We sell control gear to machine builders. They need a motor protection circuit breaker: a hand-operated switch for one small three-phase motor that also trips on overload, a lost phase or a short circuit.

1. Volume is 500,000 a year. Factory cost may be 9 euros at most.
2. It serves 1.1 and 1.5 kW motors at 400 V, 50 or 60 Hz. The fitter sets the motor's current with a screwdriver, anywhere from 2.75 to 3.6 A.
3. Overload tripping follows IEC 60947-4-1, class 10 A: 2 to 10 s at 7.2 times the setting. It must hold from -10 to 50 °C in the cabinet without resetting. A lost phase must trip it at a lower current than a balanced overload does.
4. A 36 A starting inrush must not trip it; 65 A must, without delay. It must clear a 50 kA fault at 400 V.
5. Switching on takes a finger push of 45 N at most, ten times a day for ten years. It must trip even if the control is held on. The fitter must be able to test the trip without opening the case.
6. It clips to a 35 x 7.5 rail to EN 60715 and comes off with a screwdriver. The contactors beside it leave 45 mm of rail. The controls stand in a cabinet cover window 46 mm high. Overall length is 105 mm at most, depth 85 mm.
7. Supply wires enter at one end, motor wires at the other. Each terminal takes two copper wires of 1 to 4 mm². Live parts are finger-safe, IP20.
8. Insulation withstands a 6 kV impulse.
9. Heat is 9 W at most at the top setting, since units stand side by side.
10. We are a switchgear maker. We have no lathes for production runs, and a unit may take four minutes of hand labour.

## Design

**Three poles in 45 mm**

Width is the hardest limit. I take 44.5 mm for the body and a pole pitch of 13.5 mm. With partitions 1.8 mm thick, each pole gets a chamber 11.7 mm wide at its floor. All else has to be stacked along the length or the depth.

The switching lock could stand beside the poles. Its frame is 12 mm across even without the spring seats, so 33 mm would remain at most; less two outer walls of 2.6 mm and two partitions, each chamber would be about 8 mm wide. The trip coil alone is 9.2 mm across, so the lock goes above the poles, in the nose.

Within a pole, the contacts with their arc chutes take 68 mm of length, and the coil and thermal release take 56 mm between the terminal tabs. End to end that is 124 mm before any terminal, against a limit of 105. I put the releases over the contacts. That gives three floors: contacts at the bottom, releases above them, then an insulating deck with the lock on top. Only plastic controls reach the hand.

**Breaking the current**

A 6 kV impulse asks for about 5.5 mm of air. A single contact would have to open that far. A bridge with two breaks of 3.2 mm gives 6.4 mm in all, and the carrier rises only 4.97 mm at its highest. With one break of 5.5 mm it would rise 7.3 mm, and the main springs, 12.1 mm long when off and 5 mm when solid, would bind first.

The bridge spring has a rate of 0.295 N/mm and is 7 mm compressed when closed: 2.1 N, or about 1 N a break. Once the toggle is past centre the carrier stands 4.8 mm up; the 1.6 mm beyond the gap covers play, bending and wear. Silver-nickel is costly, so it is confined to twelve tips of 3.4 x 0.8 mm, under 0.9 g together, brazed to stamped copper.

In a fault the current loop drives each arc into seven nickel-plated steel plates, which split it into eight. A fault between two phases crosses four chutes: 32 short arcs at about 20 V make 640 V, above the 566 V peak of a 400 V supply. Gas leaves through grilles at the ends, away from the operator.

**Heat at 4 A**

Electronics would need three current transformers, a board and a trip magnet. At 9 euros I choose bimetals and a coil. I set the dial range at 2.5 to 4 A, to leave room at both ends.

A strip 0.6 mm thick and 19.1 mm long bends 20.8e-6 x 19.1² / 0.6 = 0.0126 mm a kelvin. Current through the strip alone would give only 0.09 W, so each strip gets a winding of 1.3 mm nichrome over silica sleeving: 127 mm of wire up to its weld, 0.105 Ω, 1.7 W at 4 A. I plan to trip at 137 K rise, or 1.73 mm of bend. Heat goes with current squared, so at 2.5 A the bend is about 0.68 mm. The dial must take up the 1.05 mm or so between, which it does by an eccentric of 0.23 mm under the compensator.

The compensator is a second bimetal that bends away as the cabinet warms. At 50 °C the main strips reach about 187 °C, too close to polyamide 6's melting point of 220 °C, so the two slides they touch are glass-filled PPS.

One slide is pushed by the strip that has bent furthest; the other is held back by the one that has bent least. A lever across both has its tip 10.4 mm from the follower's peg and its driven peg at 6.7 mm. If one phase is dead its strip stays cold, and the tip moves 1.55 times as far as the driver. The hot strips then trip after about 65% of their usual bend.

An adjusting screw for each pole would have to be set and then locked. Instead a small steel disc is welded to each hot strip while the unit's own dial and lock stand at the trip point.

**Short circuit**

Each pole's coil has 12 turns round a headed steel core and plunger. The plunger spring holds 0.7 N. I estimate that the plunger starts to move from 43 A and frees the latch at 52 to 59 A. After 1.1 mm its washer meets the trip bar; over the last 0.5 mm of its 2.5 mm stroke its rod also knocks the bridge open.

**A lock that lets go**

If the key worked the contacts directly, a held key would defeat a trip. So Start turns a rotor, and a wire link from the rotor swings a lifting lever whose fulcrum sits in a latched lever. The toggle passes centre by about 12 degrees and stays on. A trip drops the fulcrum, and the carrier falls whatever the key does.

When on, the two main springs press with 16.6 N. The fulcrum's load passes less than 3 mm from the latch lever's pivot, while its noses rest on the trip bar 12 mm out, so about 23 N becomes roughly 5 N there. The noses overlap 0.6 mm on teeth 8.3 mm above the bar's axis: 4 degrees free them. A slider in the face turns the same bar as a test.

When off, the main springs press 11 N against 9 N from the three bridge springs. That 2 N margin is too small: with main springs 10% weak and bridge springs 10% strong, both sides press 9.9 N and the contacts may not open fully. Before release the main springs must be stiffer or the bridge springs softer, and the push on Start and the contact force worked out anew.

**Making it without lathes**

At this volume every piece can have its own tool. Base, housing, deck and pole plates are moulded in flame-retardant PA6 with 30% glass, with draft and slides for the side openings. The face cover is polycarbonate, since its short snap legs strain about 2%. Contacts, yokes and lock plates are stamped and bent. Cores, plungers, pins and terminal screws are cold headed, which keeps their shapes to collars, shoulders and short bores; threads, knurls and the key pins' grooves are rolled. M4 nuts, washers, sleeving and lead wire are bought.

No screws hold the case: the deck has four hooks, the housing six snaps and the face four. The rail slider, runners, springs, bridges and chutes go into the base first, then each pole as a finished unit on its plate, then terminal screws and deck. Slides, trip bar, lock and compensator follow. Calibration comes next, before the housing, which locates none of them. Keys and face close it.

**Against the brief**

- Cost and labour: not costed or timed. Both stay open until the parts are priced against 9 euros and assembly is timed against four minutes.
- Setting, 2.5 to 4 A: range met by layout; scale accuracy to be tested.
- Overload class, temperature and lost phase: to be tested. I estimate 4.1 to 4.5 s at the top setting. The slides have only about 0.1 mm to spare at each end of travel; their tolerances have still to be summed, and their guide slots lengthened if that isn't enough. A latch that runs dry may raise the trip current by 10%. The standard's band, 1.05 to 1.2 times the setting, is only 14% wide, so the trip bar is of PTFE-filled PBT, its friction to be tested.
- Inrush and 65 A: to be tested, at 50 and 60 Hz; the estimates lie inside both limits.
- 50 kA at 400 V: to be tested; so far I rate it only for 3 kA at 690 V. A heater may reach 980 °C, which could soften a glass sleeve. The sleeve is silica fibre, which stands that heat but costs more.
- Push on Start: estimated 37 N with the present springs, to be tested, as is ten years' switching. Tripping with Start held is met by layout. The test slider is reached from outside: met.
- Rail: met. The slider withdraws 2.8 mm and its catch covers at most 2.4 mm of the lip.
- Width 44.5 mm, of 45: met. The nose is 45 mm, 45.5 over two small ribs at its foot, in a 46 mm window: met.
- Length 92 mm, 94.8 with the slider drawn out, of 105: met. Depth 77 mm with Start out, of 85: met.
- Wires: met at the clamp. It opens 4.5 mm, with 3.3 mm beside the screw; a solid 4 mm² wire is 2.3 mm thick.
- Finger safety: met by calculation at the wire openings, not yet at the screw wells; to be tested. The test finger is 12 mm thick, but its tip tapers and live metal begins 3.7 mm behind the wire openings. Rounded to a 2 mm radius and widening at 37 degrees, the tip would enter openings 7.9 mm high by about 7.5 mm. They are 5 mm high, which lets it in by 1.4 + (2.5 - 1.9) / tan 18.5° = 3.2 mm. It enters the screw wells, 8.6 mm wide, by 8.4 mm, and the head of an opened screw lies 8.6 mm down: little to spare. A well 0.2 mm too wide would use it up, so the wells must be made narrower or the screws stopped lower. A flexible 4 mm² wire can be about 4.8 mm thick over its insulation, so its way through the openings is to be tested too.
- 6 kV: to be tested.
- Heat: about 6 W, of which the heaters give 5, against 9 allowed; I rate it at 7.5 W. Met by calculation.

design.py (build123d, millimetres) builds the pieces and their assembly, and ends with product, the parts list, where each made piece names the folder of its shop programs. Its other words: bodies: what moves as one, the first standing still; joins: how the copies of a body hold; joints: a tree, each at 0 in the pose drawn; after: joints that move first; stops: copies that meet at the end of a range; loops: pins that close a linkage; followers: pushed along until they touch; springs: their two ends; order: each copy with the way it comes from, and how far; show: about six seconds of the product at work; stands: false if it is held, hung or bolted down; along: threaded on before the wire is fixed; pushed: stays until it is moved on; yearly: how many are made in a year; spec: the ratings, loads, sizes and flows of such a product; tools: tool points with their payload; harnesses: wires and cables with their ends, holds and runs, cut to length. Part 1 of 2:

FILE: design.py
"""Three-pole motor protection circuit breaker, 2.5 to 4 A, lying on its back and switched off.
x runs across the poles, y from the load end to the line end, z from the rail to the keys."""
from math import asin, cos, degrees, hypot, radians, sin, sqrt, tan

from build123d import *


least_amps, rated_amps = 2.5, 4

# Body
half_w, half_l, half_nose = 22.25, 44.5, 22.5
pitch = 13.5
poles, barriers, sides = (-pitch, 0, pitch), (-pitch / 2, pitch / 2), (-1, 1)
draft = 0.55
crush = 0.04  # crush ribs and teeth give 0.15 and are drawn this far into what they press
seam_z, shoulder_z, nose_z, face_z, crown = 32, 49.6, 63, 65.7, 1.4
window_w, window_z, arch = 10.6, (30, 35), 0.9  # low enough to stop a test finger short of the clamps
barrier_z, barrier_slot = (26.3, 41), 2.4
scallop_r, scallop_depth, notch_x = 12.5, 1.5, (12, 18.3)
ledge_z, rib_pad_w, rib_pad_z, boss_w, end_wall = (23.7, 25.3), 4.3, 19.2, 15.2, 3.3
dimple, hook_pocket, line_pocket = ((18, 20), (18.7, 24.5)), ((18.3, 19.8), (2.3, 11.8)), ((19.2, 21.2), (2, 15))  # x and z on the end faces
hook_mouth = [(21, 10.5), (21, 15.9), (19, 15.9), (19, 14.2), (18.3, 14.2), (18.3, 10.5)]
load_port, line_port, lug_at, nose_ribs_x = ((15.8, 18.6), (43, 48)), ((-20.6, -18), (42.5, 48)), (-12.2, -20.6), 16.7
vent_z, vent_pitch, vents, vent_w, vent_open, corner_r = 6.5, 1.45, 8, 6.8, 2.8, 0.5
vent_h = 0.5
floor_z, ceiling_z, roof_z, face_under_z = 6.2, 48.2, 60.8, 64.3
deck_y, deck_z, rim_h, partition_t, partition_lap = 31, (38, 39.5), 4.5, 1.8, (28, 40.7)


def wall_x(z):
    """Half the width of a pole's chamber at height z."""
    return (pitch - partition_t) / 2 + (z - floor_z) * tan(radians(draft))


tub, room, nose_room = (pitch + wall_x(deck_z[0]), 41.5), (21, 41.6), (20.8, 21.1)  # inner half sizes of base, housing and nose
lip_x, lip_return, base_barbs, base_barb_z, barb_w = 20.85, (18.95, 43.1), (-22, -6, 22), 35, 5
ears_y, ear_w, ear_window, ear_top, hook_x = (-15, 15), 8, (43.5, 45), 46.5, 19.5
accessory_port = (-1, 3), (44.2, 48)
leg_x, face_barbs, face_barb_z, barb_h = 20.5, (-17, 12), 55.6, 0.8

# Foot for the top-hat rail EN 60715, 35 x 7.5
rail_y, rail_z, hook_y, hook_z = 17.6, 5, 15.8, 3.7
hook_slot = (12, rail_y + 0.3), (hook_z - 0.1, rail_z + 0.25)
slider_w, slider_z, slider_travel, core_out_z = 10, (1.05, 2.45), 2.8, 4.8
catch_y, catch_heel, catch_wedge, slider_peg = 15.2, 17.9, 16, (2, 4)
foot_x, foot_y = 20.3, (19.4, 41)
slider_spring_y, slider_spring_z, slider_guide_y, slider_tail = (-21, -34), 3.05, -19, 3

# Terminals, IEC 60947-1 screw clamps M4
screw_y, strap_z, strap_t, clamp_z = 35.5, 30.2, 1.2, 36.5
thread_d, thread_pitch, screw_l, head_d, head_h, head_r = 4, 0.7, 11.5, 7.4, 2.8, 1.2
neck_d, neck_l, nut_af, nut_h = 3.55, 2.6, 7, 3.2
clamp_t, clamp_w, clamp_l, clamp_crown, clamp_slope, clamp_hole = 1.6, 8.2, 8, 3.2, 33, 3.8  # the ridge is flat where it seats the head
tab_y, tab_z, tab_w, strap_w, strap_hole, well_d, well_z = 28, 23.4, 8, 10, 4.3, 8.6, 41.8
strap_end, shroud_z = screw_y + clamp_l / 2, 30.9

# Contacts and arc chutes
contact_z, contact_t, riser_y, riser_z, riser_w = 17.2, 1, 11, 25.5, 5
tip_y, tip_d, tip_h, gap, bridge_t, bridge_pip = 15, 3.4, 0.8, 3.2, 1, (4, 0.5)
bridge_z = contact_z - 2 * tip_h - gap - bridge_t
chute_y, chute_w, cheek_x = (20.2, 34.2), 11.4, 4.7
splitter_z, splitter_pitch, splitters, splitter_t, splitter_tab = 7.9, 1.35, 7, 0.6, (25.2, 31.2)
runner_t, runner_z, runner_y, runner_hole = 0.6, 10.3, 15, 6
plate_z, plate_w, leg = (contact_z + contact_t, 19.6), 11.8, (6.4, 2)
rib_ys = (3.75, chute_y[0] - 0.8, chute_y[1] + 0.8)

# Magnetic release
coil_y, coil_z, coil_bore, coil_wire, coil_turns = 6, (22.35, 35.1), 7.3, 0.9, 12
yoke_t, yoke_x, yoke_w, yoke_hole = 1, (-4.2, 5.85), 9.2, 2.6
core_z, core_d, core_collar, core_bore = (plate_z[1] + yoke_t, 26.5), 5.2, (7.4, 0.9), 2.3
stroke, plunger_d, plunger_bore, plunger_waist, plunger_top = 2.5, 4.9, 2.3, (1.7, 1), 37
striker_d, striker_stud, striker_z, striker_washer, striker_head = 2.6, 2.1, (17.6, 45.9), (5, 2.2, 0.3), (3.4, 0.8)

# Thermal release; its strips are TB20110, bend 0.0126 mm a kelvin at the discs and trip 137 K up at 4 A, 54 K at 2.5 A
bimetal_y, bimetal_w, bimetal_t, bimetal_root, head_y = -21.5, 6, 0.6, 22.4, (-24, -22)
disc_d, disc_t = 3, 1
support_t, sleeve_z, sleeve_t = 1, (23.2, 34.3), 0.3
heater_d, heater_turns, heater_pitch, heater_tail, lead_x = 1.3, 6, 1.75, (4.2, -16, 24.1), 3.3
slide_z, slide_travel, follower_y, driver_y = (40.9, 42.1), (-0.6, 3.9), (-15.7, -20.1), (-25.3, -30.2)
lever_x, lever_w, lever_z, peg_d = -7, 2.8, (slide_z[1] + 0.2, 43.5), 1.6
follower_pin, driver_pin, lever_tip = (lever_x, sum(follower_y) / 2), (lever_x, -24.6), (lever_x, -28.3)
follower_guides, driver_guides = [(x, sum(follower_y) / 2) for x in (-2, 10.5)], [(x, sum(driver_y) / 2) for x in (-13.5, 10.5)]
dial_at, dial_d, dial_sweep, dial_lug, dial_stop_r = (-13.5, -12), 8, 100, 2, 6.8
eccentric, eccentric_angle, eccentric_d, spigot = 0.23, -70, 4.8, (2.6, 54)
wave_washer = (11, 8.2, 0.6)
washer_z = roof_z - wave_washer[2]
hub_z, hub_parting, hub_nose, nose_arm_z, hub_spring_x, hub_spring_y = (44.1, 56), 47.9, (-19.3, -8.1), (45.5, 49.4), -16, (-8.3, -2.3)
strip_t, strip_root, strip_z, strip_key = 0.6, (-9.6, -7), (45, 55.2), (1.2, (47, 53.2))
strip_x = lever_x - lever_w / 2 - strip_t

# Lock; places are (y, z), but (x, y) for the latch spring, trip stop and key spring
trip_at, trip_d, trip_frame, latch_z, latch_back, latch_hold = (-6, 42.3), 3, (42.8, 44.8), 50.6, -6.35, 0.6
trip_fork = 6.4, (coil_y - 1, coil_y + 0.6), (trip_frame[0] + 0.6, trip_frame[1])
rotor_at, rotor_sweep, reset_sweep, knee_r, knee_angle = (15.5, 50), 73, 9, 6, 102
cradle_at, fulcrum_at, link_end, lift_at, stop_pin_at = (-18, 48.8), (-9, 50), (-5.3, 56.3), (0.3, 48), (-15.8, 55.4)
lock_x, lock_t, lock_z, lock_tabs, lock_horn = 5.2, 0.8, 41.8, ((-12.8, -9), (11, 18)), ((-17.5, -13.6), 60.4)
pin_d, pin_end, dowel_d, link_d, link_x, link_leg, link_r = 2.8, 2, 2, 1.5, 4.2, 7, 2
cradle_x, cradle_t, cradle_top, cradle_web = 5.05, 0.8, 53.8, (-20, -15)
lock_brow, slot_play, key_pin_l, key_pin_point, key_groove = ((9, 17.8), 57), 0.3, 12, 0.2, (1.65, (1.5, 2.4))
fulcrum_l, fulcrum_point, fulcrum_knurl = 2 * lock_x - 0.2, 0.1, 4
main_x, main_z, flange_w, flange_pip = 9.5, (43, 55.1), 6, (3.2, 0.45)
latch_spring_at, trip_stop_at, key_spring_at, key_spring_z = (main_x, -9.4), (main_x, -12.5), (14.5, 12.5), 52
test_x, test_y, test_travel = 14.25, -6.8, 2.3

# Keys
key_at, trunnion_d, key_wall = (18.5, nose_z), 2.4, 1.4
start_x, start_r, stop_x, stop_r = (8.3, 18.7), 18.7, (-8.2, 1.8), 16
start_swing, stop_swing, lift, drop, overlift = 21.1, 22.1, 4.97, 33.5, 4.6  # what the rotor's sweep, a trip and the reset give

# Coil springs: wire, outside diameter, active coils, free and fitted length
springs = {
    "Bridge spring": (0.4, 5.5, 6.5, 15.4, bridge_z - floor_z),
    "Main spring": (0.5, 5.6, 8, 21.5, main_z[1] - main_z[0]),
    "Plunger spring": (0.25, 3.5, 7, 10.8, striker_z[1] - deck_z[1]),
    "Latch spring": (0.3, 4.1, 10, 15.8, main_z[1] - trip_at[1] - 1),
    "Key spring": (0.4, 4, 9, 18, key_at[1] - key_spring_z),
    "Compensator spring": (0.25, 2.4, 10, 8.5, hub_spring_y[1] - hub_spring_y[0]),
    "Slider spring": (0.5, 3.2, 14, 16.6, slider_spring_y[0] - slider_spring_y[1]),
}

ADD, CUT, KEEP = Mode.ADD, Mode.SUBTRACT, Mode.INTERSECT
TOP, SIDE, FRONT = Plane.XY, Plane.YZ, Plane.XZ
LOAD, LINE = FRONT.offset(half_l), Plane((0, half_l, 0), (-1, 0, 0), (0, 1, 0))
HERE = ((0, 0),)
each_pole = [(x, 0) for x in poles]


def polar(centre, r, angle):
    return centre[0] + r * cos(radians(angle)), centre[1] + r * sin(radians(angle))


def span(size, middle=0):
    return middle - size / 2, middle + size / 2


def side(s, sizes):
    return s * sizes[0], s * sizes[1]


def hexagon(across_flats):
    return [polar((0, 0), across_flats / sqrt(3), angle) for angle in range(0, 360, 60)]


def mirrored(half):
    return half + [(-u, v) for u, v in reversed(half) if u]


hub_at = polar(dial_at, eccentric, eccentric_angle)
knee = polar(rotor_at, knee_r, knee_angle)
start_crank, stop_crank = (5.5, 223), (3.4, 43)  # radius and angle of the rotor's key pins
start_pin, stop_pin = polar(rotor_at, *start_crank), polar(rotor_at, *stop_crank)
start_pin_place, stop_pin_place = Pos(-2.3, *start_pin) * Rot(Y=90), Pos(2.3, *stop_pin) * Rot(Y=-90)
screws = [(x, s * screw_y) for s in sides for x in poles]


def rise(sketch, w, mode=ADD, taper=0, on=TOP):
    """Extrudes a sketch from w[0] to w[1] along the plane's normal; it narrows by taper on the way."""
    solid = extrude(sketch, abs(w[1] - w[0]), dir=(0, 0, 1), taper=taper, mode=Mode.PRIVATE)
    add(on.offset(w[0]) * (solid if w[1] > w[0] else solid.mirror(TOP)), mode=mode)


def pad(u, v, w, mode=ADD, taper=0, on=TOP, at=HERE, r=0):
    with BuildSketch() as sketch:
        with Locations(*at), Locations((sum(u) / 2, sum(v) / 2)):
            Rectangle(abs(u[1] - u[0]), abs(v[1] - v[0]))
        if r:
            fillet(sketch.vertices(), r)
    rise(sketch.sketch, w, mode, taper, on)


def post(d, w, mode=ADD, taper=0, on=TOP, at=HERE):
    with BuildSketch() as sketch:
        with Locations(*at):
            Circle(d / 2)
    rise(sketch.sketch, w, mode, taper, on)


def prism(points, w, mode=ADD, on=TOP, at=HERE, r=0, taper=0):
    with BuildSketch() as sketch:
        with Locations(*at):
            Polygon(*points, align=None)
        if r:
            fillet(sketch.vertices(), r)
    rise(sketch.sketch, w, mode, taper, on)


def bar(a, b, width, w, mode=ADD, on=TOP, taper=0):
    """A round-ended bar or slot from a to b."""
    with BuildSketch() as sketch:
        SlotCenterPoint((Vector(a) + Vector(b)) / 2, b, width)
    rise(sketch.sketch, w, mode, taper, on)


def bent(path, t, w, on):
    """Strip of thickness t along the middle line path, with an inner bend radius of t."""
    with BuildSketch() as sketch:
        with BuildLine():
            FilletPolyline(*path, radius=1.5 * t)
        trace(line_width=t)
    rise(sketch.sketch, w, ADD, 0, on)


def rounded_path(points, r):
    with BuildLine() as line:
        FilletPolyline(*points, radius=r)
    return line.wire()


def wire(path, d):
    with BuildSketch(Plane(path @ 0, z_dir=path % 0)) as section:
        Circle(d / 2)
    sweep(section.sketch, path)


def crowned(z, foot):
    """End view of the body, crowned above z."""
    with BuildSketch() as sketch:
        with BuildLine():
            Polyline((-half_w, z), (-half_w, foot), (half_w, foot), (half_w, z))
            ThreePointArc((half_w, z), (0, z + crown), (-half_w, z))
        make_face()
    return sketch.sketch


def scallops(z, depth, mode=CUT, ends=sides, xs=poles):
    post(2 * scallop_r, z, mode, at=[(x, s * (half_l - depth + scallop_r)) for s in ends for x in xs])


def wire_windows(end):
    """Three wire windows, arched upwards at top and bottom, open to the barrier slots between them."""
    low, high = window_z
    with BuildSketch() as sketch:
        with BuildLine():
            ThreePointArc((-window_w / 2, low), (0, low + arch), (window_w / 2, low))
            ThreePointArc((-window_w / 2, high), (0, high + arch), (window_w / 2, high))
            for s in sides:
                Line((s * window_w / 2, low), (s * window_w / 2, high))
        make_face()
    for x in poles:
        rise(Pos(x, 0) * sketch.sketch, (0, -end_wall), CUT, on=end)
    pad(span(pitch - window_w), window_z, (0, -end_wall), CUT, on=end, at=[(x, 0) for x in barriers])


def make_base():
    rows = [(x, vent_z + k * vent_pitch) for x in poles for k in range(vents)]
    ribs = [(x, 0) for x in barriers]
    notch_outline = [(notch_x[0] - 0.6, -3), (notch_x[0] + 1.2, core_out_z), (notch_x[1] - 0.6, core_out_z), (notch_x[1] + 0.3, -3)]
    with BuildPart() as base:
        pad(span(2 * half_w), span(2 * half_l), (0, seam_z), r=corner_r)
        # The lip runs round the corners, so that it lies behind all of the seam; its ears latch the deck
        for s in sides:
            pad(side(s, (lip_return[0], lip_x)), span(2 * lip_return[1]), (seam_z, deck_z[0]), taper=draft)
            pad(side(s, (tub[0], lip_x - 0.1)), span(ear_w), (deck_z[0], ear_top), at=[(0, y) for y in ears_y])
            pad(side(s, (tub[0] - 1, half_w)), span(barb_w + 0.4), ear_window, CUT, at=[(0, y) for y in ears_y])
        pad(span(2 * (pitch + wall_x(ear_top))), span(2 * deck_y), (ear_top, deck_z[0]), CUT, draft)
        pad(span(2 * tub[0]), span(2 * tub[1]), (deck_z[0], floor_z), CUT, draft, r=corner_r)
        # Ribs guide the bridges, with a lead-in, and locate the chutes and fixed contacts
        pad(span(2 * tub[0] + 1), span(1.4), (floor_z, plate_z[0] - 0.1), taper=draft, at=[(0, s * y) for s in sides for y in rib_ys])
        prism(mirrored([(rib_ys[0] - 0.7, contact_z - 0.5), (rib_ys[0], plate_z[0])]), span(2 * (pitch + wall_x(contact_z) - 0.05)), CUT, SIDE)
        pad(span(2 * cheek_x), span(76), (plate_z[0], floor_z), CUT, draft, at=each_pole)
        post(bridge_pip[0], (floor_z, floor_z + 1.2), at=each_pole)
        for end in (LOAD, LINE):
            wire_windows(end)
            pad(span(barrier_slot), (barrier_z[0], window_z[0]), (0, -1.5), CUT, on=end, at=ribs)
        # The partitions reach into slots of the deck, and run out through both ends as barrier ribs
        pad(span(partition_t), span(2 * half_l), (floor_z, barrier_z[1]), taper=draft, at=ribs)
        pad(span(2 * pitch), span(2 * partition_lap[0]), (deck_z[0], barrier_z[1]), CUT)
        pad(span(2 * pitch), span(2 * deck_y), (partition_lap[1], barrier_z[1]), CUT)
        scallops((ledge_z[1], window_z[0] + arch), scallop_depth - 0.3)
        scallops((core_out_z, ledge_z[0]), scallop_depth)
        scallops((0, core_out_z), scallop_depth, ends=[-1], xs=(-pitch, pitch))
        for end in (LOAD, LINE):
            pad(span(2 * pitch), (core_out_z, ledge_z[0]), (0, -0.8), CUT, on=end)
            pad(span(barrier_slot), (barrier_z[0] - 0.9, barrier_z[0]), (0, -1.5), CUT, on=end, at=ribs)
            for s in sides:
                pad(side(s, dimple[0]), dimple[1], (0, -1.2), CUT, on=end)
        # Pads under the ribs, slider boss and pockets for accessory hooks
        pad(span(rib_pad_w), (rib_pad_z, barrier_z[0] - 0.9), (0, -scallop_depth), on=LOAD, at=ribs)
        pad(span(boss_w), (0, core_out_z), (0, -scallop_depth), on=LOAD)
        for s in sides:
            pad(side(s, hook_pocket[0]), hook_pocket[1], (0, -2.4), CUT, on=LOAD)
            prism([(s * x, z) for x, z in hook_mouth], (0, -1.2), CUT, LOAD)
            pad(span(0.4, s * (hook_mouth[1][0] - 0.2)), (hook_mouth[1][1], seam_z), (0, -0.3), CUT, on=LOAD)
            pad(side(s, line_pocket[0]), line_pocket[1], (0, -2.2), CUT, on=LINE)
        for end in (LOAD, LINE):  # grilles, open in their middle
            pad(span(vent_w), span(vent_h), (0, -2.2), CUT, on=end, at=rows)
            pad(span(vent_open), span(vent_h), (0, -3.5), CUT, on=end, at=rows)
        # Back: rail recess with its fixed hook, cored-out feet, notches at the line end
        pad(span(2 * half_w + 2), span(2 * rail_y + 0.1), (0, rail_z), CUT, draft)
        pad(span(23), foot_y, (0, core_out_z), CUT, draft)
        prism([(hook_y, hook_z - 1), (hook_y, hook_z + 0.2), (rail_y + 1, hook_z + 0.2), (rail_y + 1, 0.8), (rail_y + 0.1, 0.8)], span(2 * half_w), on=SIDE)
        for s in sides:
            pad(*hook_slot, (s * half_w, 0), CUT, draft, SIDE)
            pad(side(s, (13, foot_x)), foot_y, (0, core_out_z), CUT, draft)
            prism([(s * x, z) for x, z in notch_outline], (1, foot_y[1] - half_l - 1), CUT, LINE, r=1.4)
            pad(side(s, (7.7, foot_x)), side(-1, foot_y), (0, core_out_z), CUT, draft)
            for y in base_barbs:  # their sloping catches draw the seam shut
                prism([(s * (lip_x + x), base_barb_z + z) for x, z in ((-0.5, -0.13), (barb_h, 0.15), (barb_h, 0.5), (-0.5, 2.9))], span(barb_w, -y), on=FRONT)
        # Slider channel with its T-guide and spring lug
        pad(span(slider_w + 2.4), (slider_guide_y - 5, -tub[1]), (0, core_out_z), CUT, draft)
        pad(span(6.5), (-hook_y, slider_guide_y - 6), (0, core_out_z), CUT, draft)
        pad(span(slider_w), (-hook_y, slider_guide_y), (0, core_out_z), CUT, draft)
        pad(span(slider_w), (slider_guide_y + 0.1, -half_l), slider_z, CUT)
        pad(span(6), span(1.5, slider_spring_y[1] - 0.75), (slider_z[1], core_out_z))
    return base.part


def make_rail_slider():
    low, high, top = slider_z[0] + 0.05, slider_z[1] - 0.2, core_out_z - 0.15
    front, back = slider_spring_y
    wedge_end = -catch_y - (top - hook_z) / tan(radians(catch_wedge))
    with BuildPart() as slider:
        pad(span(slider_w - 0.4), (-half_l - slider_tail, slider_guide_y - 0.2), (low, high))
        # Catch with its lead-in; the rail's lip holds it 1.1 off its stop, and its wedge presses the lip on the floor
        prism([(-catch_y, hook_z), (-catch_y, hook_z - 0.4), (-catch_heel, low), (front, low), (front, top), (wedge_end, top)], span(6), on=SIDE)
        pad(span(6), (front, back + slider_travel), (high, top))
        pad(span(3.5), (front, back), (high, core_out_z), CUT)
        pad(span(2.9), (front, back), (low, high), CUT)
        post(slider_peg[0], (-front, slider_peg[1] - front), on=FRONT, at=[(0, slider_spring_z)])
        prism([(back - 1.5, high), (back - 1.5, high + 0.8), (back - 1.9, high + 0.8), (back - 4, high)], span(4), on=SIDE)
        pad(span(5), (-half_l - 1.2, -half_l + 0.2), (low, high), CUT)  # screwdriver eye
    return slider.part


def key_openings(z, room_ahead):
    for x, r in ((start_x, start_r), (stop_x, stop_r)):
        pad((x[0] - 0.25, x[1] + 0.25), (key_at[0] - r - room_ahead, key_at[0] + 2.2), z, CUT)


lip_room = (pitch + window_w / 2 - 0.2, room[0] - 0.05), span(2 * lip_return[1] + 0.5), (seam_z, deck_z[0] + 0.2)


def make_housing():
    with BuildPart() as hollows:  # scallops under the crowned ledge
        scallops((window_z[1], shoulder_z), scallop_depth - 0.2, ADD)
        for end in (LOAD, LINE):
            extrude(end.offset(0.1) * (crowned(shoulder_z + 5, seam_z) - crowned(shoulder_z - 1.45, seam_z)), 2.5, dir=Vector(0, 0, -0.7) - end.z_dir, mode=CUT)
            pad(span(2 * half_w), (seam_z, nose_z), (0.1, 2 * scallop_r), CUT, on=end)
    with BuildPart() as housing:
        rise(crowned(shoulder_z, seam_z), span(2 * half_l), on=FRONT)
        fillet(housing.edges().filter_by(Axis.Z), corner_r)
        prism(mirrored([(half_nose, shoulder_z - 1), (half_nose - (nose_z - shoulder_z + 1) * tan(radians(draft)), nose_z)]), span(2 * half_w), on=SIDE)
        post(1, (shoulder_z, 52.8), at=[(s * nose_ribs_x, half_nose) for s in sides])
        add(hollows.part, mode=CUT)
        pad(span(2 * room[0]), span(2 * room[1]), (seam_z, ceiling_z), CUT, draft, r=corner_r)
        pad(span(2 * nose_room[0]), span(2 * nose_room[1]), (ceiling_z, roof_z), CUT, draft, r=corner_r)
        # Screwdriver wells; their lower rims keep the screws captive
        post(10.4, (ceiling_z, well_z), taper=6, at=screws)
        for s in sides:
            pad(span(5), (s * (screw_y + 3), s * (room[1] + 0.5)), (ceiling_z, well_z), taper=draft, at=each_pole)
        post(well_d, (shoulder_z + crown, well_z), CUT, 6, at=screws)
        for end in (LOAD, LINE):
            wire_windows(end)
            pad(span(barrier_slot), (seam_z, barrier_z[1] + 0.3), (0, -end_wall), CUT, on=end, at=[(x, 0) for x in barriers])
        for x, z, end in ((*load_port, LOAD), (side(-1, load_port[0]), load_port[1], LOAD), (*line_port, LINE)):
            pad(x, z, (0, -end_wall), CUT, on=end)
        pad(span(1.2), span(1.6, barrier_z[1] + 2.2), (0, -0.5), CUT, on=LINE, at=[(x, 0) for x in barriers])
        # Room for the base's lip, snap windows, and ports where an accessory reaches trip bar and carrier
        for s in sides:
            pad(side(s, lip_room[0]), *lip_room[1:], CUT, draft)
            pad(span(barb_w + 0.6), (base_barb_z, base_barb_z + 2.6), (s * half_w, s * nose_room[0]), CUT, on=SIDE, at=[(y, 0) for y in base_barbs])
            pad(span(6.6), (face_barb_z - 2.2, face_barb_z), (s * half_w, s * leg_x), CUT, on=SIDE, at=[(y, 0) for y in face_barbs])
            pad((s * (leg_x - 2.2), s * (leg_x + 0.15)), span(6.6), (roof_z, nose_z), CUT, at=[(0, y) for y in face_barbs])
            pad(*accessory_port, (s * half_w, s * leg_x), CUT, on=SIDE)
        # Ribs hold the slides and their lever down; two of them stand between the live discs
        pad(span(1.3, -16), (-29, -26), (ceiling_z, slide_z[1] + 0.2), taper=draft)
        pad(span(1.3, -6.4), (-27, -nose_room[1] - 0.1), (ceiling_z, lever_z[1] + 0.2), taper=draft)
        pad(span(1.6, 7.4), (-29.5, -nose_room[1] - 0.1), (ceiling_z, slide_z[1] + 0.2), taper=draft)
        pad(span(1.6, 7.4), (-nose_room[1] - 0.6, -16.5), (roof_z, slide_z[1] + 0.2), taper=draft)
        # Roof of the nose: key bearings, dial opening and stops, test slot, crush ribs on the lock plates
        roof = (roof_z, nose_z)
        key_openings(roof, 1.2)
        for x in (start_x, stop_x):
            pad((x[0] - 1.7, x[1] + 1.7), span(trunnion_d + 0.2, key_at[0]), (key_at[1] - trunnion_d / 2, nose_z), CUT)
        post(dial_d + 0.6, roof, CUT, at=[dial_at])
        post(dial_lug, (roof_z, washer_z - 1.3), at=[polar(dial_at, dial_stop_r, 90 + s * (dial_sweep / 2 + degrees(asin(dial_lug / dial_stop_r)))) for s in sides])
        pad(span(2.8, test_x), (test_y - 1.6, test_y + test_travel), roof, CUT)
        pad((lock_x - 0.3, lock_x + 1.2), lock_brow[0], (roof_z, lock_brow[1] + 0.4), taper=draft)
        for s, (y, z) in ((-1, lock_horn), (1, lock_horn), (1, lock_brow)):
            pad(span(1.2, s * (lock_x + lock_t / 2)), span(1, sum(y) / 2), (z + 0.4, z - crush), taper=30)
    return housing.part


def make_face_cover():
    with BuildPart() as face:
        rise(crowned(face_z, nose_z), span(2 * half_nose), on=FRONT)
        pad(span(2 * half_w), span(2 * half_nose), (nose_z, nose_z + 5), KEEP, 1)
        fillet(face.edges().filter_by(lambda e: e.bounding_box().min.Z > nose_z + 1), 0.6)
        pad(span(2 * half_w - 2.6), span(2 * half_nose - 2.6), (nose_z, face_under_z), CUT, r=corner_r)
        post(2.6, (face_z, 68.3), taper=15, at=[lug_at])  # pip beside the dial
        through = (face_under_z, face_z + crown)
        key_openings(through, 0.3)
        # Dial opening with its ticks, test slot and snap legs
        post(dial_d + 0.6, through, CUT, at=[dial_at])
        for k in range(7):  # a tick for each quarter ampere; the strips bend as the current's square
            share = (rated_amps ** 2 - (rated_amps - k / 4) ** 2) / (rated_amps ** 2 - least_amps ** 2)
            angle = 90 + degrees(asin((2 * share - 1) * sin(radians(dial_sweep / 2))))
            bar(polar(dial_at, 5.3, angle), polar(dial_at, 6.3 if k % 2 else 7.3, angle), 0.5, (face_z + 0.1, face_z + crown), CUT)
        pad(span(3.9, test_x), (test_y - 2.9, test_y + 1.3 + test_travel), through, CUT)
        for s in sides:
            pad((s * (leg_x - 1.2), s * leg_x), span(6), (face_under_z, face_barb_z - 2), taper=draft, at=[(0, y) for y in face_barbs])
            for y in face_barbs:
                pad((s * (leg_x - 1), s * (half_w - 1)), span(6, y), (nose_z, face_under_z))
                prism([(s * (leg_x + x), face_barb_z - z) for x, z in ((-0.3, 0), (barb_h, 0), (barb_h, 0.3), (-0.3, 2))], span(5.6, -y), on=FRONT)
    return face.part


def key(x, r, tip_angle, back_h, pin, reach):
    """A rocking key, standing out, about its trunnions; its forked leg takes a rotor pin."""
    slot_y = pin[0] - key_at[0]
    with BuildPart() as hollow:
        pad((x[0] + key_wall, x[1] - key_wall), (key_wall - r, 1.8 - key_wall), (0, r), taper=draft, r=corner_r)
        rise(key_profile(r - key_wall, tip_angle - 5, back_h - key_wall - 0.4), x, KEEP, on=SIDE)
    with BuildPart() as body:
        pad(x, (-r - 1, 1.8), (0, r), taper=draft)
        rise(key_profile(r, tip_angle, back_h), x, KEEP, on=SIDE)
        fillet(body.faces().filter_by(lambda f: 0.5 < f.normal_at().Z < 1 and f.geom_type == GeomType.PLANE).edges(), 0.6)
        add(hollow.part, mode=CUT)
        for wall, s in zip(x, sides):
            post(trunnion_d, (wall - s * 1.2, wall + s * 1.5), on=SIDE)
        pad((x[0], x[0] + key_wall), (slot_y - 4.4, slot_y + 2.4), (0, -reach), taper=draft)
        pad(span(4, x[0]), span(dowel_d + 0.25, slot_y), (-reach, 4.2 - reach), CUT, draft)
        prism(mirrored([(dowel_d / 2 + 0.5, 0), (dowel_d / 2, 0.7)]), span(4, x[0]), CUT, SIDE, at=[(slot_y, -reach)])  # lead-in
    return body.part


def key_profile(r, tip_angle, back_h):
    with BuildSketch() as profile:
        with BuildLine():
            Polyline((-r, 0), (2, 0), (2, back_h), polar((0, 0), r, 180 - tip_angle))
            RadiusArc((-r, 0), polar((0, 0), r, 180 - tip_angle), r)
        make_face()
    return profile.sketch


def make_start_key():
    seat = (key_spring_at[0], key_spring_at[1] - key_at[0])
    with BuildPart() as start:
        add(key(start_x, start_r, 48, 7, start_pin, 19.7))
        pad((start_x[0] + 1, start_x[1] - 1), span(1.2, seat[1]), (10, 0), taper=draft)  # spring seat
        post(2.9, (10, -1), taper=draft, at=[seat])
        post(2.6, (-1, -2.6), taper=25, at=[seat])
    return start.part


def make_stop_key():
    return key(stop_x, stop_r, 42, 5.1, polar(rotor_at, stop_crank[0], stop_crank[1] + rotor_sweep), 11.2)


# Terminals

strap_path = [(tab_y + strap_t / 2, tab_z), (tab_y + strap_t / 2, strap_z + strap_t / 2), (strap_end, strap_z + strap_t / 2)]
strap_half = [(tab_w / 2, deck_y), (strap_w / 2, deck_y), (strap_w / 2, strap_end)]


def make_terminal_strap():
    with BuildPart() as strap:
        bent(strap_path, strap_t, span(pitch), SIDE)
        prism(mirrored([(tab_w / 2, tab_y - 1)] + strap_half), (tab_z, seam_z), KEEP)
        post(strap_hole, (tab_z, seam_z), CUT, at=[(0, screw_y)])
    return strap.part


def make_terminal_nut():
    with BuildPart() as nut:
        prism(hexagon(nut_af), (0, nut_h))
        post(thread_d, (0, nut_h), CUT)
    return nut.part


screw_slot, screw_cross, screw_cone = (1, 1.1), (4.2, 1, 2), (3.2, 22)


def make_terminal_screw():
    with BuildPart() as screw:
        post(head_d, (0, head_h))
        fillet(screw.edges().sort_by(Axis.Z)[-1], head_r)
        post(neck_d, (0, -neck_l))
        post(thread_d, (-neck_l, -screw_l))
        chamfer(screw.edges().sort_by(Axis.Z)[0], 0.3)
        pad(span(head_d), span(screw_slot[0]), (head_h, head_h - screw_slot[1]), CUT)
        for u, v in (screw_cross[:2], screw_cross[1::-1]):
            pad(span(u), span(v), (head_h, head_h - screw_cross[2]), CUT)
        post(screw_cone[0], (head_h, head_h - screw_cross[2]), CUT, screw_cone[1])
    return screw.part


def eave_z(width):
    return -clamp_t / 2 - (width - clamp_crown) / 2 * tan(radians(clamp_slope))


def make_clamp_plate(hole=clamp_hole, length=clamp_l, width=clamp_w):
    """Put on the screw's blank before the thread is rolled, it stays captive on the neck and rocks there."""
    with BuildPart() as clamp:
        bent(mirrored([(-width / 2, eave_z(width)), (-clamp_crown / 2, -clamp_t / 2)]), clamp_t, span(length), FRONT)
        if hole:
            post(hole, (1, -4), CUT)
    return clamp.part


# Contacts and arc chutes

contact_path = [(riser_y + contact_t / 2, riser_z), (riser_y + contact_t / 2, contact_z + contact_t / 2), (chute_y[1], contact_z + contact_t / 2)]
# Teeth on its edges bite into the chamber's walls and anchor the bimetal; the riser's wing shuts its slot in the pole plate
contact_teeth = [(wall_x(contact_z) + crush if abs(v) < 1 else chute_w / 2, y + v) for y in (23, 31.5) for v in (-1.4, -0.8, 0.8, 1.4)]
contact_half = [(riser_w / 2, chute_y[0]), (chute_w / 2, chute_y[0]), *contact_teeth, (chute_w / 2, chute_y[1])]


def contact_outline(start):
    return [(plate_w / 2, start), (plate_w / 2, tip_y), (riser_w / 2, tip_y + 3), *mirrored(contact_half), (-riser_w / 2, start)]


def make_fixed_contact():
    with BuildPart() as contact:
        bent(contact_path, contact_t, span(pitch), SIDE)
        prism(contact_outline(0), (contact_z, riser_z), KEEP)
    return contact.part


def make_contact_tip():
    with BuildPart() as tip:
        post(tip_d, (0, tip_h))
        chamfer(tip.edges().sort_by(Axis.Z)[-1], 0.2)
    return tip.part


bridge_outline = mirrored([(2.2, -17.2), (2.2, -4.6), (3.9, -2.9), (5.7, -2.9), (5.7, 2.9), (3.9, 2.9), (2.2, 4.6), (2.2, 17.2)])


def make_bridge():
    with BuildPart() as bridge:
        prism(bridge_outline, (0, bridge_t), r=0.5)
        post(bridge_pip[0], (0, -bridge_pip[1]))
        post(bridge_pip[0], (bridge_t, bridge_t - bridge_pip[1]), CUT)
    return bridge.part


runner_foot = runner_y + runner_z - floor_z
runner_path = mirrored([(-chute_y[1], floor_z + runner_t / 2), (-runner_foot, floor_z + runner_t / 2), (-runner_y, runner_z + runner_t / 2)])
runner_half = [(4.3, chute_y[0]), (chute_w / 2, chute_y[0]), (chute_w / 2, chute_y[1])]


def make_arc_runner():
    with BuildPart() as runner:
        bent(runner_path, runner_t, span(pitch), SIDE)
        prism(mirrored([(x, -y) for x, y in reversed(runner_half)] + runner_half), (floor_z, contact_z), KEEP)
        post(runner_hole, (floor_z, contact_z), CUT)
    return runner.part


splitter_outline = mirrored([(0.6, chute_y[0] + 5), (3.4, chute_y[0]), (cheek_x, chute_y[0]), (cheek_x, splitter_tab[0]), (chute_w / 2, splitter_tab[0]),
                             (chute_w / 2, splitter_tab[1]), (cheek_x, splitter_tab[1]), (cheek_x, chute_y[1])])
splitter_zs = [splitter_z + k * splitter_pitch for k in range(splitters)]


def make_splitter_plate():
    with BuildPart() as plate:
        prism(splitter_outline, span(splitter_t))
    return plate.part


def make_chute_cheek():
    with BuildPart() as cheek:
        pad(chute_y, (floor_z + runner_t, contact_z), (0, chute_w / 2 - cheek_x), on=SIDE)
        pad(splitter_tab, span(splitter_t - 0.03), (0, 2), CUT, on=SIDE, at=[(0, z) for z in splitter_zs])
    return cheek.part


def make_pole_plate():
    seat_y, end_y = tab_y + strap_t + 0.1, tub[1] - 0.3
    with BuildPart() as plate:
        pad(span(plate_w), span(2 * end_y), plate_z)
        post(1, plate_z, at=[(s * (wall_x(plate_z[0]) + crush - 0.5), y) for s in sides for y in (-27, -17, 17, 27)])  # crush ribs
        pad(span(leg[0] + 0.5), span(leg[1] + 0.4), plate_z, CUT)
        bar((0, coil_y), (pitch, coil_y), yoke_hole, plate_z, CUT)
        for s in sides:
            pad(side(s, (-riser_w / 2 - 0.1, pitch)), side(s, (riser_y - 0.1, riser_y + 2 * contact_t)), plate_z, CUT)
            # The terminal's seat holds the nut; its shroud covers the strap's end and takes a pull on the wire to the end wall
            pad(span(plate_w), (s * seat_y, s * end_y), (plate_z[1], shroud_z), taper=draft)
            pad(span(pitch), (s * tab_y, s * (strap_end + 0.1)), (strap_z, shroud_z), CUT)
            prism(hexagon(nut_af + 0.2), (strap_z, strap_z - nut_h), CUT, at=[(0, s * screw_y)], taper=draft)
            pad(span(5.2), span(nut_af, s * screw_y), (strap_z - nut_h, plate_z[1]), CUT, draft, r=2)
            prism([(s * seat_y, strap_z - 1), (s * seat_y, strap_z), (s * (seat_y + 1), strap_z)], span(pitch), CUT, SIDE)
    return plate.part


# Magnetic release, about the coil's axis

def make_coil():
    d = coil_wire + 0.06
    x, low, high = (coil_bore + d) / 2, coil_z[0] + d / 2, coil_z[1] - d / 2
    to_contact, to_strap = riser_y + contact_t + coil_wire / 2 - coil_y, tab_y - coil_wire / 2 - coil_y
    leads = (rounded_path([(-x, 0, low), (-x, to_contact, low), (riser_w / 2, to_contact, low)], 1.4),
             rounded_path([(x, 0, high), (x, to_strap - 7, high), (x, to_strap, tab_z + 2), (-tab_w / 2, to_strap, tab_z + 2)], 1.4))
    with BuildPart() as coil:
        post(coil_bore + 2 * d, coil_z)
        chamfer(coil.edges().sort_by(Axis.Z)[-1], 0.25)
        post(coil_bore, coil_z, CUT)
        wire(leads[0], coil_wire)
        wire(leads[1], coil_wire)
    return coil.part


def make_bobbin():
    foot = core_z[0] + core_collar[1]
    with BuildPart() as bobbin:
        post(9, (foot, coil_z[0]))
        post(coil_bore - 0.25, (foot, deck_z[0] - 0.5), taper=draft)
        post(coil_bore - 0.6, (deck_z[0] - 0.5, deck_z[0]), taper=30)  # lead-in for the deck
        post(core_d + 0.2, (foot, plunger_top), CUT, draft)
        post(striker_d + 0.3, (plunger_top, deck_z[0]), CUT)
    return bobbin.part


yoke_z = (plate_z[1] + yoke_t / 2, coil_z[1] + 0.3 + yoke_t / 2)
yoke_path = [(yoke_x[0], yoke_z[0]), (yoke_x[1] - yoke_t / 2, yoke_z[0]), (yoke_x[1] - yoke_t / 2, yoke_z[1]), (yoke_x[0], yoke_z[1])]
yoke_fork = 6.9


def make_yoke():
    with BuildPart() as yoke:
        bent(yoke_path, yoke_t, span(yoke_w), FRONT)
        for width, z in zip((yoke_hole, yoke_fork), yoke_z):
            bar((2 * yoke_x[0], 0), (0, 0), width, span(2, z), CUT)
    return yoke.part


def make_core():
    with BuildPart() as core:
        post(core_collar[0], (0, core_collar[1]))
        post(core_d, (0, core_z[1] - core_z[0]))
        post(core_bore, (0, core_z[1]), CUT)
    return core.part


plunger_l = plunger_top - core_z[1] - stroke


def make_plunger():
    with BuildPart() as plunger:
        post(plunger_d, (0, plunger_l))
        post(plunger_waist[0], (0, plunger_l), CUT)
        for end in (0, plunger_l):
            post(plunger_bore, span(plunger_l - plunger_waist[1], end), CUT)
    return plunger.part


plunger_place = Pos(Z=core_z[1] + stroke)


def make_striker(head=striker_head):
    """Moulded through the plunger, whose waist keys it; the washer that pulls the trip bar is staked down on its shoulder."""
    top = striker_z[1] + striker_washer[2]
    with BuildPart() as striker:
        post(head[0], (top, top + head[1]))
        post(striker_stud, (plunger_top, top))
        post(striker_d, (plunger_top, striker_z[1]))
        post(plunger_bore, (plunger_top - plunger_l, plunger_top))
        post(1.9, striker_z)
        add(plunger_place * make_plunger(), mode=CUT)
    return striker.part


# Thermal release

support_path = [(-riser_w / 2, -riser_y - contact_t - support_t / 2), ((bimetal_t + support_t) / 2, -riser_y - contact_t - support_t / 2),
                ((bimetal_t + support_t) / 2, bimetal_y - bimetal_w / 2)]
bimetal_edges, head_z = span(bimetal_w, bimetal_y), (deck_z[0] - 0.2, slide_z[1] + 0.6)
bimetal_outline = [point for k in (0, 1) for point in [(bimetal_edges[k], plate_z[1] + 0.2), (bimetal_edges[k], sleeve_z[1] + 1.8), *((head_y[k], z) for z in head_z)][::1 - 2 * k]]


def make_bimetal_support():
    with BuildPart() as support:
        bent(support_path, support_t, (plate_z[1], bimetal_root), TOP)
    return support.part


def make_bimetal():
    with BuildPart() as bimetal:
        prism(bimetal_outline, span(bimetal_t), on=SIDE, r=0.3)
    return bimetal.part


def make_calibration_disc():
    """Welded to the edge of its strip, up to 1.2 off centre, while the strips are hot and the slides stand where this unit's own dial and lock trip."""
    with BuildPart() as disc:
        post(disc_d, (0, disc_t))
    return disc.part


def make_sleeve():
    with BuildPart() as sleeve:
        with BuildSketch(TOP.offset(sleeve_z[0])), Locations((0, bimetal_y)):
            RectangleRounded(bimetal_t + 2 * sleeve_t, bimetal_w + 2 * sleeve_t, sleeve_t)
            Rectangle(bimetal_t, bimetal_w, mode=CUT)
        extrude(amount=sleeve_z[1] - sleeve_z[0])
    return sleeve.part


def heater_path():
    """A flat winding that climbs round the bimetal's edges; its last leg is welded on above the sleeve."""
    x, edges, (_, tail_y, low) = bimetal_t / 2 + sleeve_t + heater_d / 2, bimetal_edges, heater_tail
    r = hypot(x, heater_pitch / 4)
    legs = [(x * (-1) ** k, low + k * heater_pitch / 2) for k in range(2 * heater_turns)]
    legs.append((x - sleeve_t, legs[-1][1] + 2 * sqrt(r ** 2 - (x - sleeve_t / 2) ** 2)))
    with BuildLine() as line:
        FilletPolyline(heater_tail, (x, tail_y, low), (x, edges[0], low), radius=r)
        for k, ((x0, z0), (x1, z1)) in enumerate(zip(legs, legs[1:])):
            y = edges[k % 2]
            ThreePointArc((x0, y, z0), ((x0 + x1) / 2, y - r * (-1) ** k, (z0 + z1) / 2), (x1, y, z1))
            Line((x1, y, z1), (x1, edges[1 - k % 2], z1))
    return line.wire()


def make_heater():
    path = heater_path()
    with BuildPart() as heater:
        wire(path, heater_d)
    return heater.part


def slide(rail_x, rail_y, arm_x, arm_y, guides):
    pad(rail_x, rail_y, slide_z)
    pad(arm_x, arm_y, slide_z, at=each_pole)
    pad((slide_travel[0] - 1, slide_travel[1] + 1), span(2.2), slide_z, CUT, at=guides)


def make_driver_slide():
    x = -disc_d / 2
    with BuildPart() as driver:
        pad((lever_x - 1.9, x), (driver_pin[1] + 2.2, driver_y[0]), slide_z)
        slide((x - 1.8 - pitch, 16.6), driver_y, (x - 1.8, x), (head_y[1] + disc_t + 0.3, driver_y[0]), driver_guides)
        bar((lever_x, driver_pin[1] - 0.3), follower_pin, peg_d + 0.15, slide_z, CUT)  # fork for the lever's peg
    return driver.part


def make_follower_slide():
    x = disc_d / 2
    with BuildPart() as follower:
        slide((x - pitch, x + 1.6 + pitch), follower_y, (x, x + 1.6), (follower_y[1], head_y[1] - 0.1), follower_guides)
        post(peg_d + 0.15, slide_z, CUT, at=[follower_pin])
    return follower.part


def make_differential_lever():
    """Lies on the follower and just over the driver, its wing under a rib of the housing; its round tip pushes the compensator."""
    with BuildPart() as lever:
        bar(follower_pin, lever_tip, lever_w - 0.6, lever_z)
        post(lever_w, lever_z, at=[lever_tip])
        pad((lever_x, lever_x + slide_travel[1] + 0.7), (-26.5, -23), lever_z)
        post(lever_w - 0.6, (lever_z[0], slide_z[1]), at=[follower_pin])
        post(peg_d, (lever_z[0], slide_z[0] - 0.6), at=[follower_pin, driver_pin])
    return lever.part


# Wide at the root for stiffness; it swings over the discs, clear of nose wall and screwdriver well, and its toe reaches down to the lever
toe_y, strip_step = span(2.8, lever_tip[1] + 0.1), -19.4
strip_outline = [(strip_root[1], strip_z[0]), (strip_root[1], strip_z[1]), (-17, strip_z[1]), (strip_step, 52), (strip_step, hub_parting), (toe_y[0] + 1, hub_parting), (toe_y[0], lever_z[1]),
                 (toe_y[0], lever_z[0] + 0.3), (toe_y[1], lever_z[0] + 0.3), (toe_y[1] + 1.5, strip_z[0])]
strip_holes = [(sum(strip_root) / 2 - 0.4, z) for z in strip_key[1]]


def make_compensator():
    with BuildPart() as strip:
        prism(strip_outline, (strip_x, strip_x + strip_t), on=SIDE)
        post(strip_key[0], span(2, strip_x), CUT, on=SIDE, at=strip_holes)
    return strip.part


def make_compensator_hub():
    """Its spring presses the way the trip bar does, so that the play of hub, dial and lever is always taken up."""
    with BuildPart() as hub:
        for body_z, root_z, arm_z in zip(hub_z, strip_z, nose_arm_z):
            post(eccentric_d + 2, (hub_parting, body_z), taper=draft, at=[hub_at])
            bar(hub_at, (strip_x - 1, strip_root[1] - 0.8), 2.6, (hub_parting, root_z), taper=draft)
            pad((strip_x - 1.5, strip_x + strip_t + 1), (strip_root[0], strip_root[1] + 0.9), (hub_parting, root_z), taper=draft)
            bar(hub_at, hub_nose, 1.8, (hub_parting, arm_z), taper=draft)
        pad(span(2.6, hub_spring_x), (hub_spring_y[0] - 2, hub_spring_y[0]), span(2.8, hub_parting))
        post(1.7, (-hub_spring_y[0], -hub_spring_y[0] - 1.4), on=FRONT, at=[(hub_spring_x, hub_parting)])
        post(eccentric_d + 0.2, hub_z[::-1], CUT, draft, at=[hub_at])
        add(make_compensator(), mode=CUT)
    return hub.part


def make_dial():
    """Turns on the deck's spigot alone; the housing only gives it its stops and presses the wave washer."""
    top, pointer, collar = face_z + 1, 90 - dial_sweep / 2, (washer_z - 1.3, washer_z)
    with BuildPart() as dial:
        post(dial_d, (washer_z, top - 0.5), taper=draft)
        post(dial_d - 0.15, (top - 0.5, top), taper=40)
        post(wave_washer[0], collar)
        bar((0, 0), polar((0, 0), dial_stop_r, pointer), dial_lug, collar)
        post(6.4, (collar[0], hub_z[1] + 0.2))
        post(eccentric_d + 0.12, (hub_z[1] + 0.2, hub_z[0]), taper=draft, at=[polar((0, 0), eccentric, eccentric_angle)])
        post(spigot[0] + 0.08, (hub_z[0], nose_z), CUT, draft)
        bar(polar((0, 0), -2.2, pointer), polar((0, 0), dial_d / 2, pointer), 1.1, (top, top - 1.6), CUT)
    return dial.part


def make_deck():
    under, top = deck_z
    trip_seat, trip_forks, coils = trip_at[1] - trip_d / 2, [(s * 17.3, trip_at[0]) for s in sides], [(x, coil_y) for x in poles]
    wall_y, over_yoke = deck_y - 1.3, yoke_z[1] + yoke_t / 2 + 0.2
    hook = [(-1.3, top), (0, top), *((x, ear_window[1] + z) for x, z in ((0.05, -1.3), (0.65, -0.5), (0.65, -0.15), (-0.2, 0.1), (-1.2, 0.1)))]
    with BuildPart() as deck:
        pad(span(2 * lip_x - 0.1), span(2 * deck_y), deck_z)
        pad(span(pitch - 12), span(2 * (deck_y - partition_lap[0]) + 0.3), deck_z, CUT, at=[(x, s * deck_y) for x in barriers for s in sides])
        # Rims overlap the partitions, and centre the deck on them by crush ribs; end walls press the terminal straps down
        pad(span(12), span(2 * deck_y), (under, strap_z + 0.1), taper=draft, at=each_pole)
        pad(span(10.1), span(2 * wall_y), (strap_z + 0.1, under), CUT, draft, at=each_pole, r=corner_r)
        pad(span(2 * half_w), span(2 * wall_y - 2), (strap_z, under - rim_h), CUT, draft)
        pad((4.5, 6.5), span(yoke_w + 0.6, coil_y), (strap_z, over_yoke), CUT, at=each_pole)
        pad(span(tab_w + 0.4), span(2 * half_l), (strap_z, strap_z + strap_t - crush), CUT, at=each_pole)
        post(1, (under, under - 1.5), at=[(s * (wall_x(under - 1.5) + crush - 0.5), y) for s in sides for y in (bimetal_y, -bimetal_y)])
        for s in sides:  # hooks for the base's ears, with a lead-in below and a sloping catch above
            for y in ears_y:
                pad(side(s, (hook_x, half_w)), span(ear_w + 0.4, y), deck_z, CUT)
                prism([(s * (hook_x + x), z) for x, z in hook], span(barb_w, -y), on=FRONT)
        post(9, (under, over_yoke), at=coils)
        post(yoke_fork, (under, over_yoke), CUT, at=coils)
        post(striker_d + 0.3, deck_z, CUT, at=coils)
        pad(span(leg[0] + 0.3), span(leg[1] + 0.3), deck_z, CUT, at=each_pole)
        pad((-slide_travel[1] - 0.5, 0.5 - slide_travel[0]), (head_y[0] - 0.3, head_y[1] + 0.3), deck_z, CUT, at=each_pole)
        # Seats for slides, trip bar, lock, dial and springs
        post(4, (top, slide_z[0]), at=follower_guides + driver_guides)
        post(2, (slide_z[0], slide_z[1]), at=follower_guides + driver_guides)
        pad(span(2), span(2.4, trip_at[0]), (top, trip_seat), at=[(s * 3.5, 0) for s in sides])
        pad(span(1.4), span(trip_d + 2.5), (top, trip_at[1] + 0.6), taper=draft, at=trip_forks)
        pad(span(2), span(trip_d + 0.1), (trip_seat, trip_at[1] + 1), CUT, at=trip_forks)
        pad(span(2.4), span(2.4), (top, trip_at[1] - 1), at=[trip_stop_at])
        for y in lock_tabs:
            sockets = [(s * (lock_x + lock_t / 2), 0) for s in sides]
            pad(span(2.8), (y[0] - 1.1, y[1] + 1.1), (top, lock_z), at=sockets)
            pad(span(lock_t - 0.04), y, (top - 0.4, lock_z), CUT, at=sockets)
        post(6.4, (top, hub_z[0]), taper=draft, at=[dial_at])
        post(spigot[0], (hub_z[0], spigot[1]), taper=draft, at=[dial_at])
        post(spigot[0] - 0.25, (spigot[1], spigot[1] + 1), taper=25, at=[dial_at])
        post(3.2, (under, hub_z[0] - 1.6), CUT, draft, at=[dial_at])
        pad(span(4.4, hub_spring_x), (hub_spring_y[1] - 1.3, hub_spring_y[1] + 1.05), (top, hub_parting + 1.3), taper=draft)
        pad(span(2.6, hub_spring_x), (hub_spring_y[1] - 2, hub_spring_y[1]), span(2.6, hub_parting), CUT)
        post(5.6, (top, key_spring_z), taper=draft, at=[key_spring_at])
        post(2.9, (key_spring_z, key_spring_z + 2.5), at=[key_spring_at])
        post(3.2, (under, key_spring_z - 1.3), CUT, draft, at=[key_spring_at])
    return deck.part


# Lock

trip_step = trip_at[0] + 3


def make_trip_bar():
    y, z = trip_at
    half, rail = 20.2, 1.8
    with BuildPart() as trip:
        # The frame passes round the carrier; its forks lie under the strikers' washers and reach past their middle
        for s in sides:
            pad(side(s, (half - rail, half)), (y, trip_step), (z - 1, trip_frame[1]))
            pad(side(s, (half - rail, half)), (y, coil_y - 1), trip_frame)
        pad(span(2 * half), (2.1, coil_y - 1), trip_frame)
        pad(span(trip_fork[0]), *trip_fork[1:], at=each_pole)
        post(6.8, trip_frame, CUT, at=[(s * main_x, 0) for s in sides])
        post(4.2, trip_frame, CUT, at=[(x, coil_y) for x in poles])
        post(trip_d, span(2 * half), on=SIDE, at=[trip_at])
        post(4.2, (-16.2, -7.3), on=SIDE, at=[trip_at])  # stiff in torsion from the compensator's finger to the teeth
        for s in sides:  # the two latch teeth
            pad((s * 2.2, s * cradle_x), (latch_back - 0.08, y + 1.4), (z, latch_z), taper=draft)
        pad((-half, -17.4), span(1.9, y), (z, nose_arm_z[0] + 1.8), taper=draft)
        pad(span(2.6, test_x), (test_y - 0.05, y + 1), (z, 55.5), taper=draft)
        bar((main_x, y - 1), trip_stop_at, 4.2, span(2, z))
        post(3.2, (z + 1, z + 3.5), at=[latch_spring_at])
    return trip.part


def make_test_slider():
    with BuildPart() as slider:
        pad(span(6, test_x), (test_y - 6, test_y + 4), (nose_z, face_under_z - 0.1))
        pad(span(3.5, test_x), (test_y - 2.7, test_y + 1.1), (nose_z, face_z + 0.8), taper=draft)
        pad(span(4, test_x), span(1, test_y - 0.8), (face_z - 0.4, face_z + 1), CUT)
        pad(span(2.5, test_x), (test_y - 1.6, test_y), (nose_z, 53.5), taper=draft)
    return slider.part

def make_carrier():
    seats = [(s * main_x, 0) for s in sides]
    with BuildPart() as carrier:
        pad(span(2 * pitch + leg[0]), span(leg[1]), (deck_z[1], main_z[0]))
        pad(span(leg[0]), span(leg[1]), (bridge_z + bridge_t, deck_z[1]), at=each_pole)  # wider than the hollow of the bridge's pip
        pad(span(6), span(2), (main_z[0], lift_at[1]))
        pad(span(6), span(3.4), span(6.2, lift_at[1] + 0.1))
        pad(span(3.4), span(4), span(3.4, lift_at[1]), CUT)
        post(5.6, (main_z[0] - 1.2, main_z[0]), at=seats)
        post(4.2, (main_z[0], main_z[0] + 2.5), at=seats)
    return carrier.part


def make_key_pin():
    with BuildPart() as pin:
        add(make_dowel(key_pin_l, key_pin_point))
        post(2 * dowel_d, key_groove[1], CUT)
        post(*key_groove)
    return pin.part


def make_rotor():
    with BuildPart() as rotor:
        for lobe in (knee, start_pin, stop_pin):
            bar(rotor_at, lobe, 4.4, span(4.2), on=SIDE)
        for key_pin, s in zip((stop_pin, start_pin), sides):  # bosses carry the key pins out to the plates
            bar(rotor_at, key_pin, 4, (0, s * cradle_x), on=SIDE)
        post(5.4, span(4.2), on=SIDE, at=[rotor_at])
        post(4.6, span(2 * cradle_x), on=SIDE, at=[rotor_at])
        post(pin_d + 0.15, span(12), CUT, on=SIDE, at=[rotor_at])
        add([place * make_key_pin() for place in (start_pin_place, stop_pin_place)], mode=CUT)  # moulded into the pins' grooves
        post(link_d + 0.15, span(12), CUT, on=SIDE, at=[knee])
    return rotor.part


link_path = rounded_path([(link_x - link_leg, *knee), (link_x, *knee), (link_x, *link_end), (link_x - link_leg, *link_end)], link_r)


def make_toggle_link():
    with BuildPart() as link:
        wire(link_path, link_d)
    return link.part


def make_lifting_lever():
    with BuildPart() as lever:
        bar(fulcrum_at, link_end, 4.4, span(3), on=SIDE)
        prism([(fulcrum_at[0], fulcrum_at[1] - 1.6), (trip_at[0], lift_at[1] + 0.3), (lift_at[0] - 2.4, lift_at[1] - 0.3), (lift_at[0], lift_at[1] - 0.5), (lift_at[0], lift_at[1] + 1),
               (lift_at[0] - 2.9, lift_at[1] + 1.7), (link_end[0] + 0.5, link_end[1] - 2)], span(3), on=SIDE)
        post(3.3, span(3), on=SIDE, at=[lift_at])
        post(4.4, span(2 * (cradle_x - cradle_t) - 0.3), on=SIDE, at=[fulcrum_at])
        post(dowel_d - 0.02, span(12), CUT, on=SIDE, at=[fulcrum_at])
        post(link_d + 0.15, span(12), CUT, on=SIDE, at=[link_end])
    return lever.part


cradle_bend = cradle_top - 2 * cradle_t
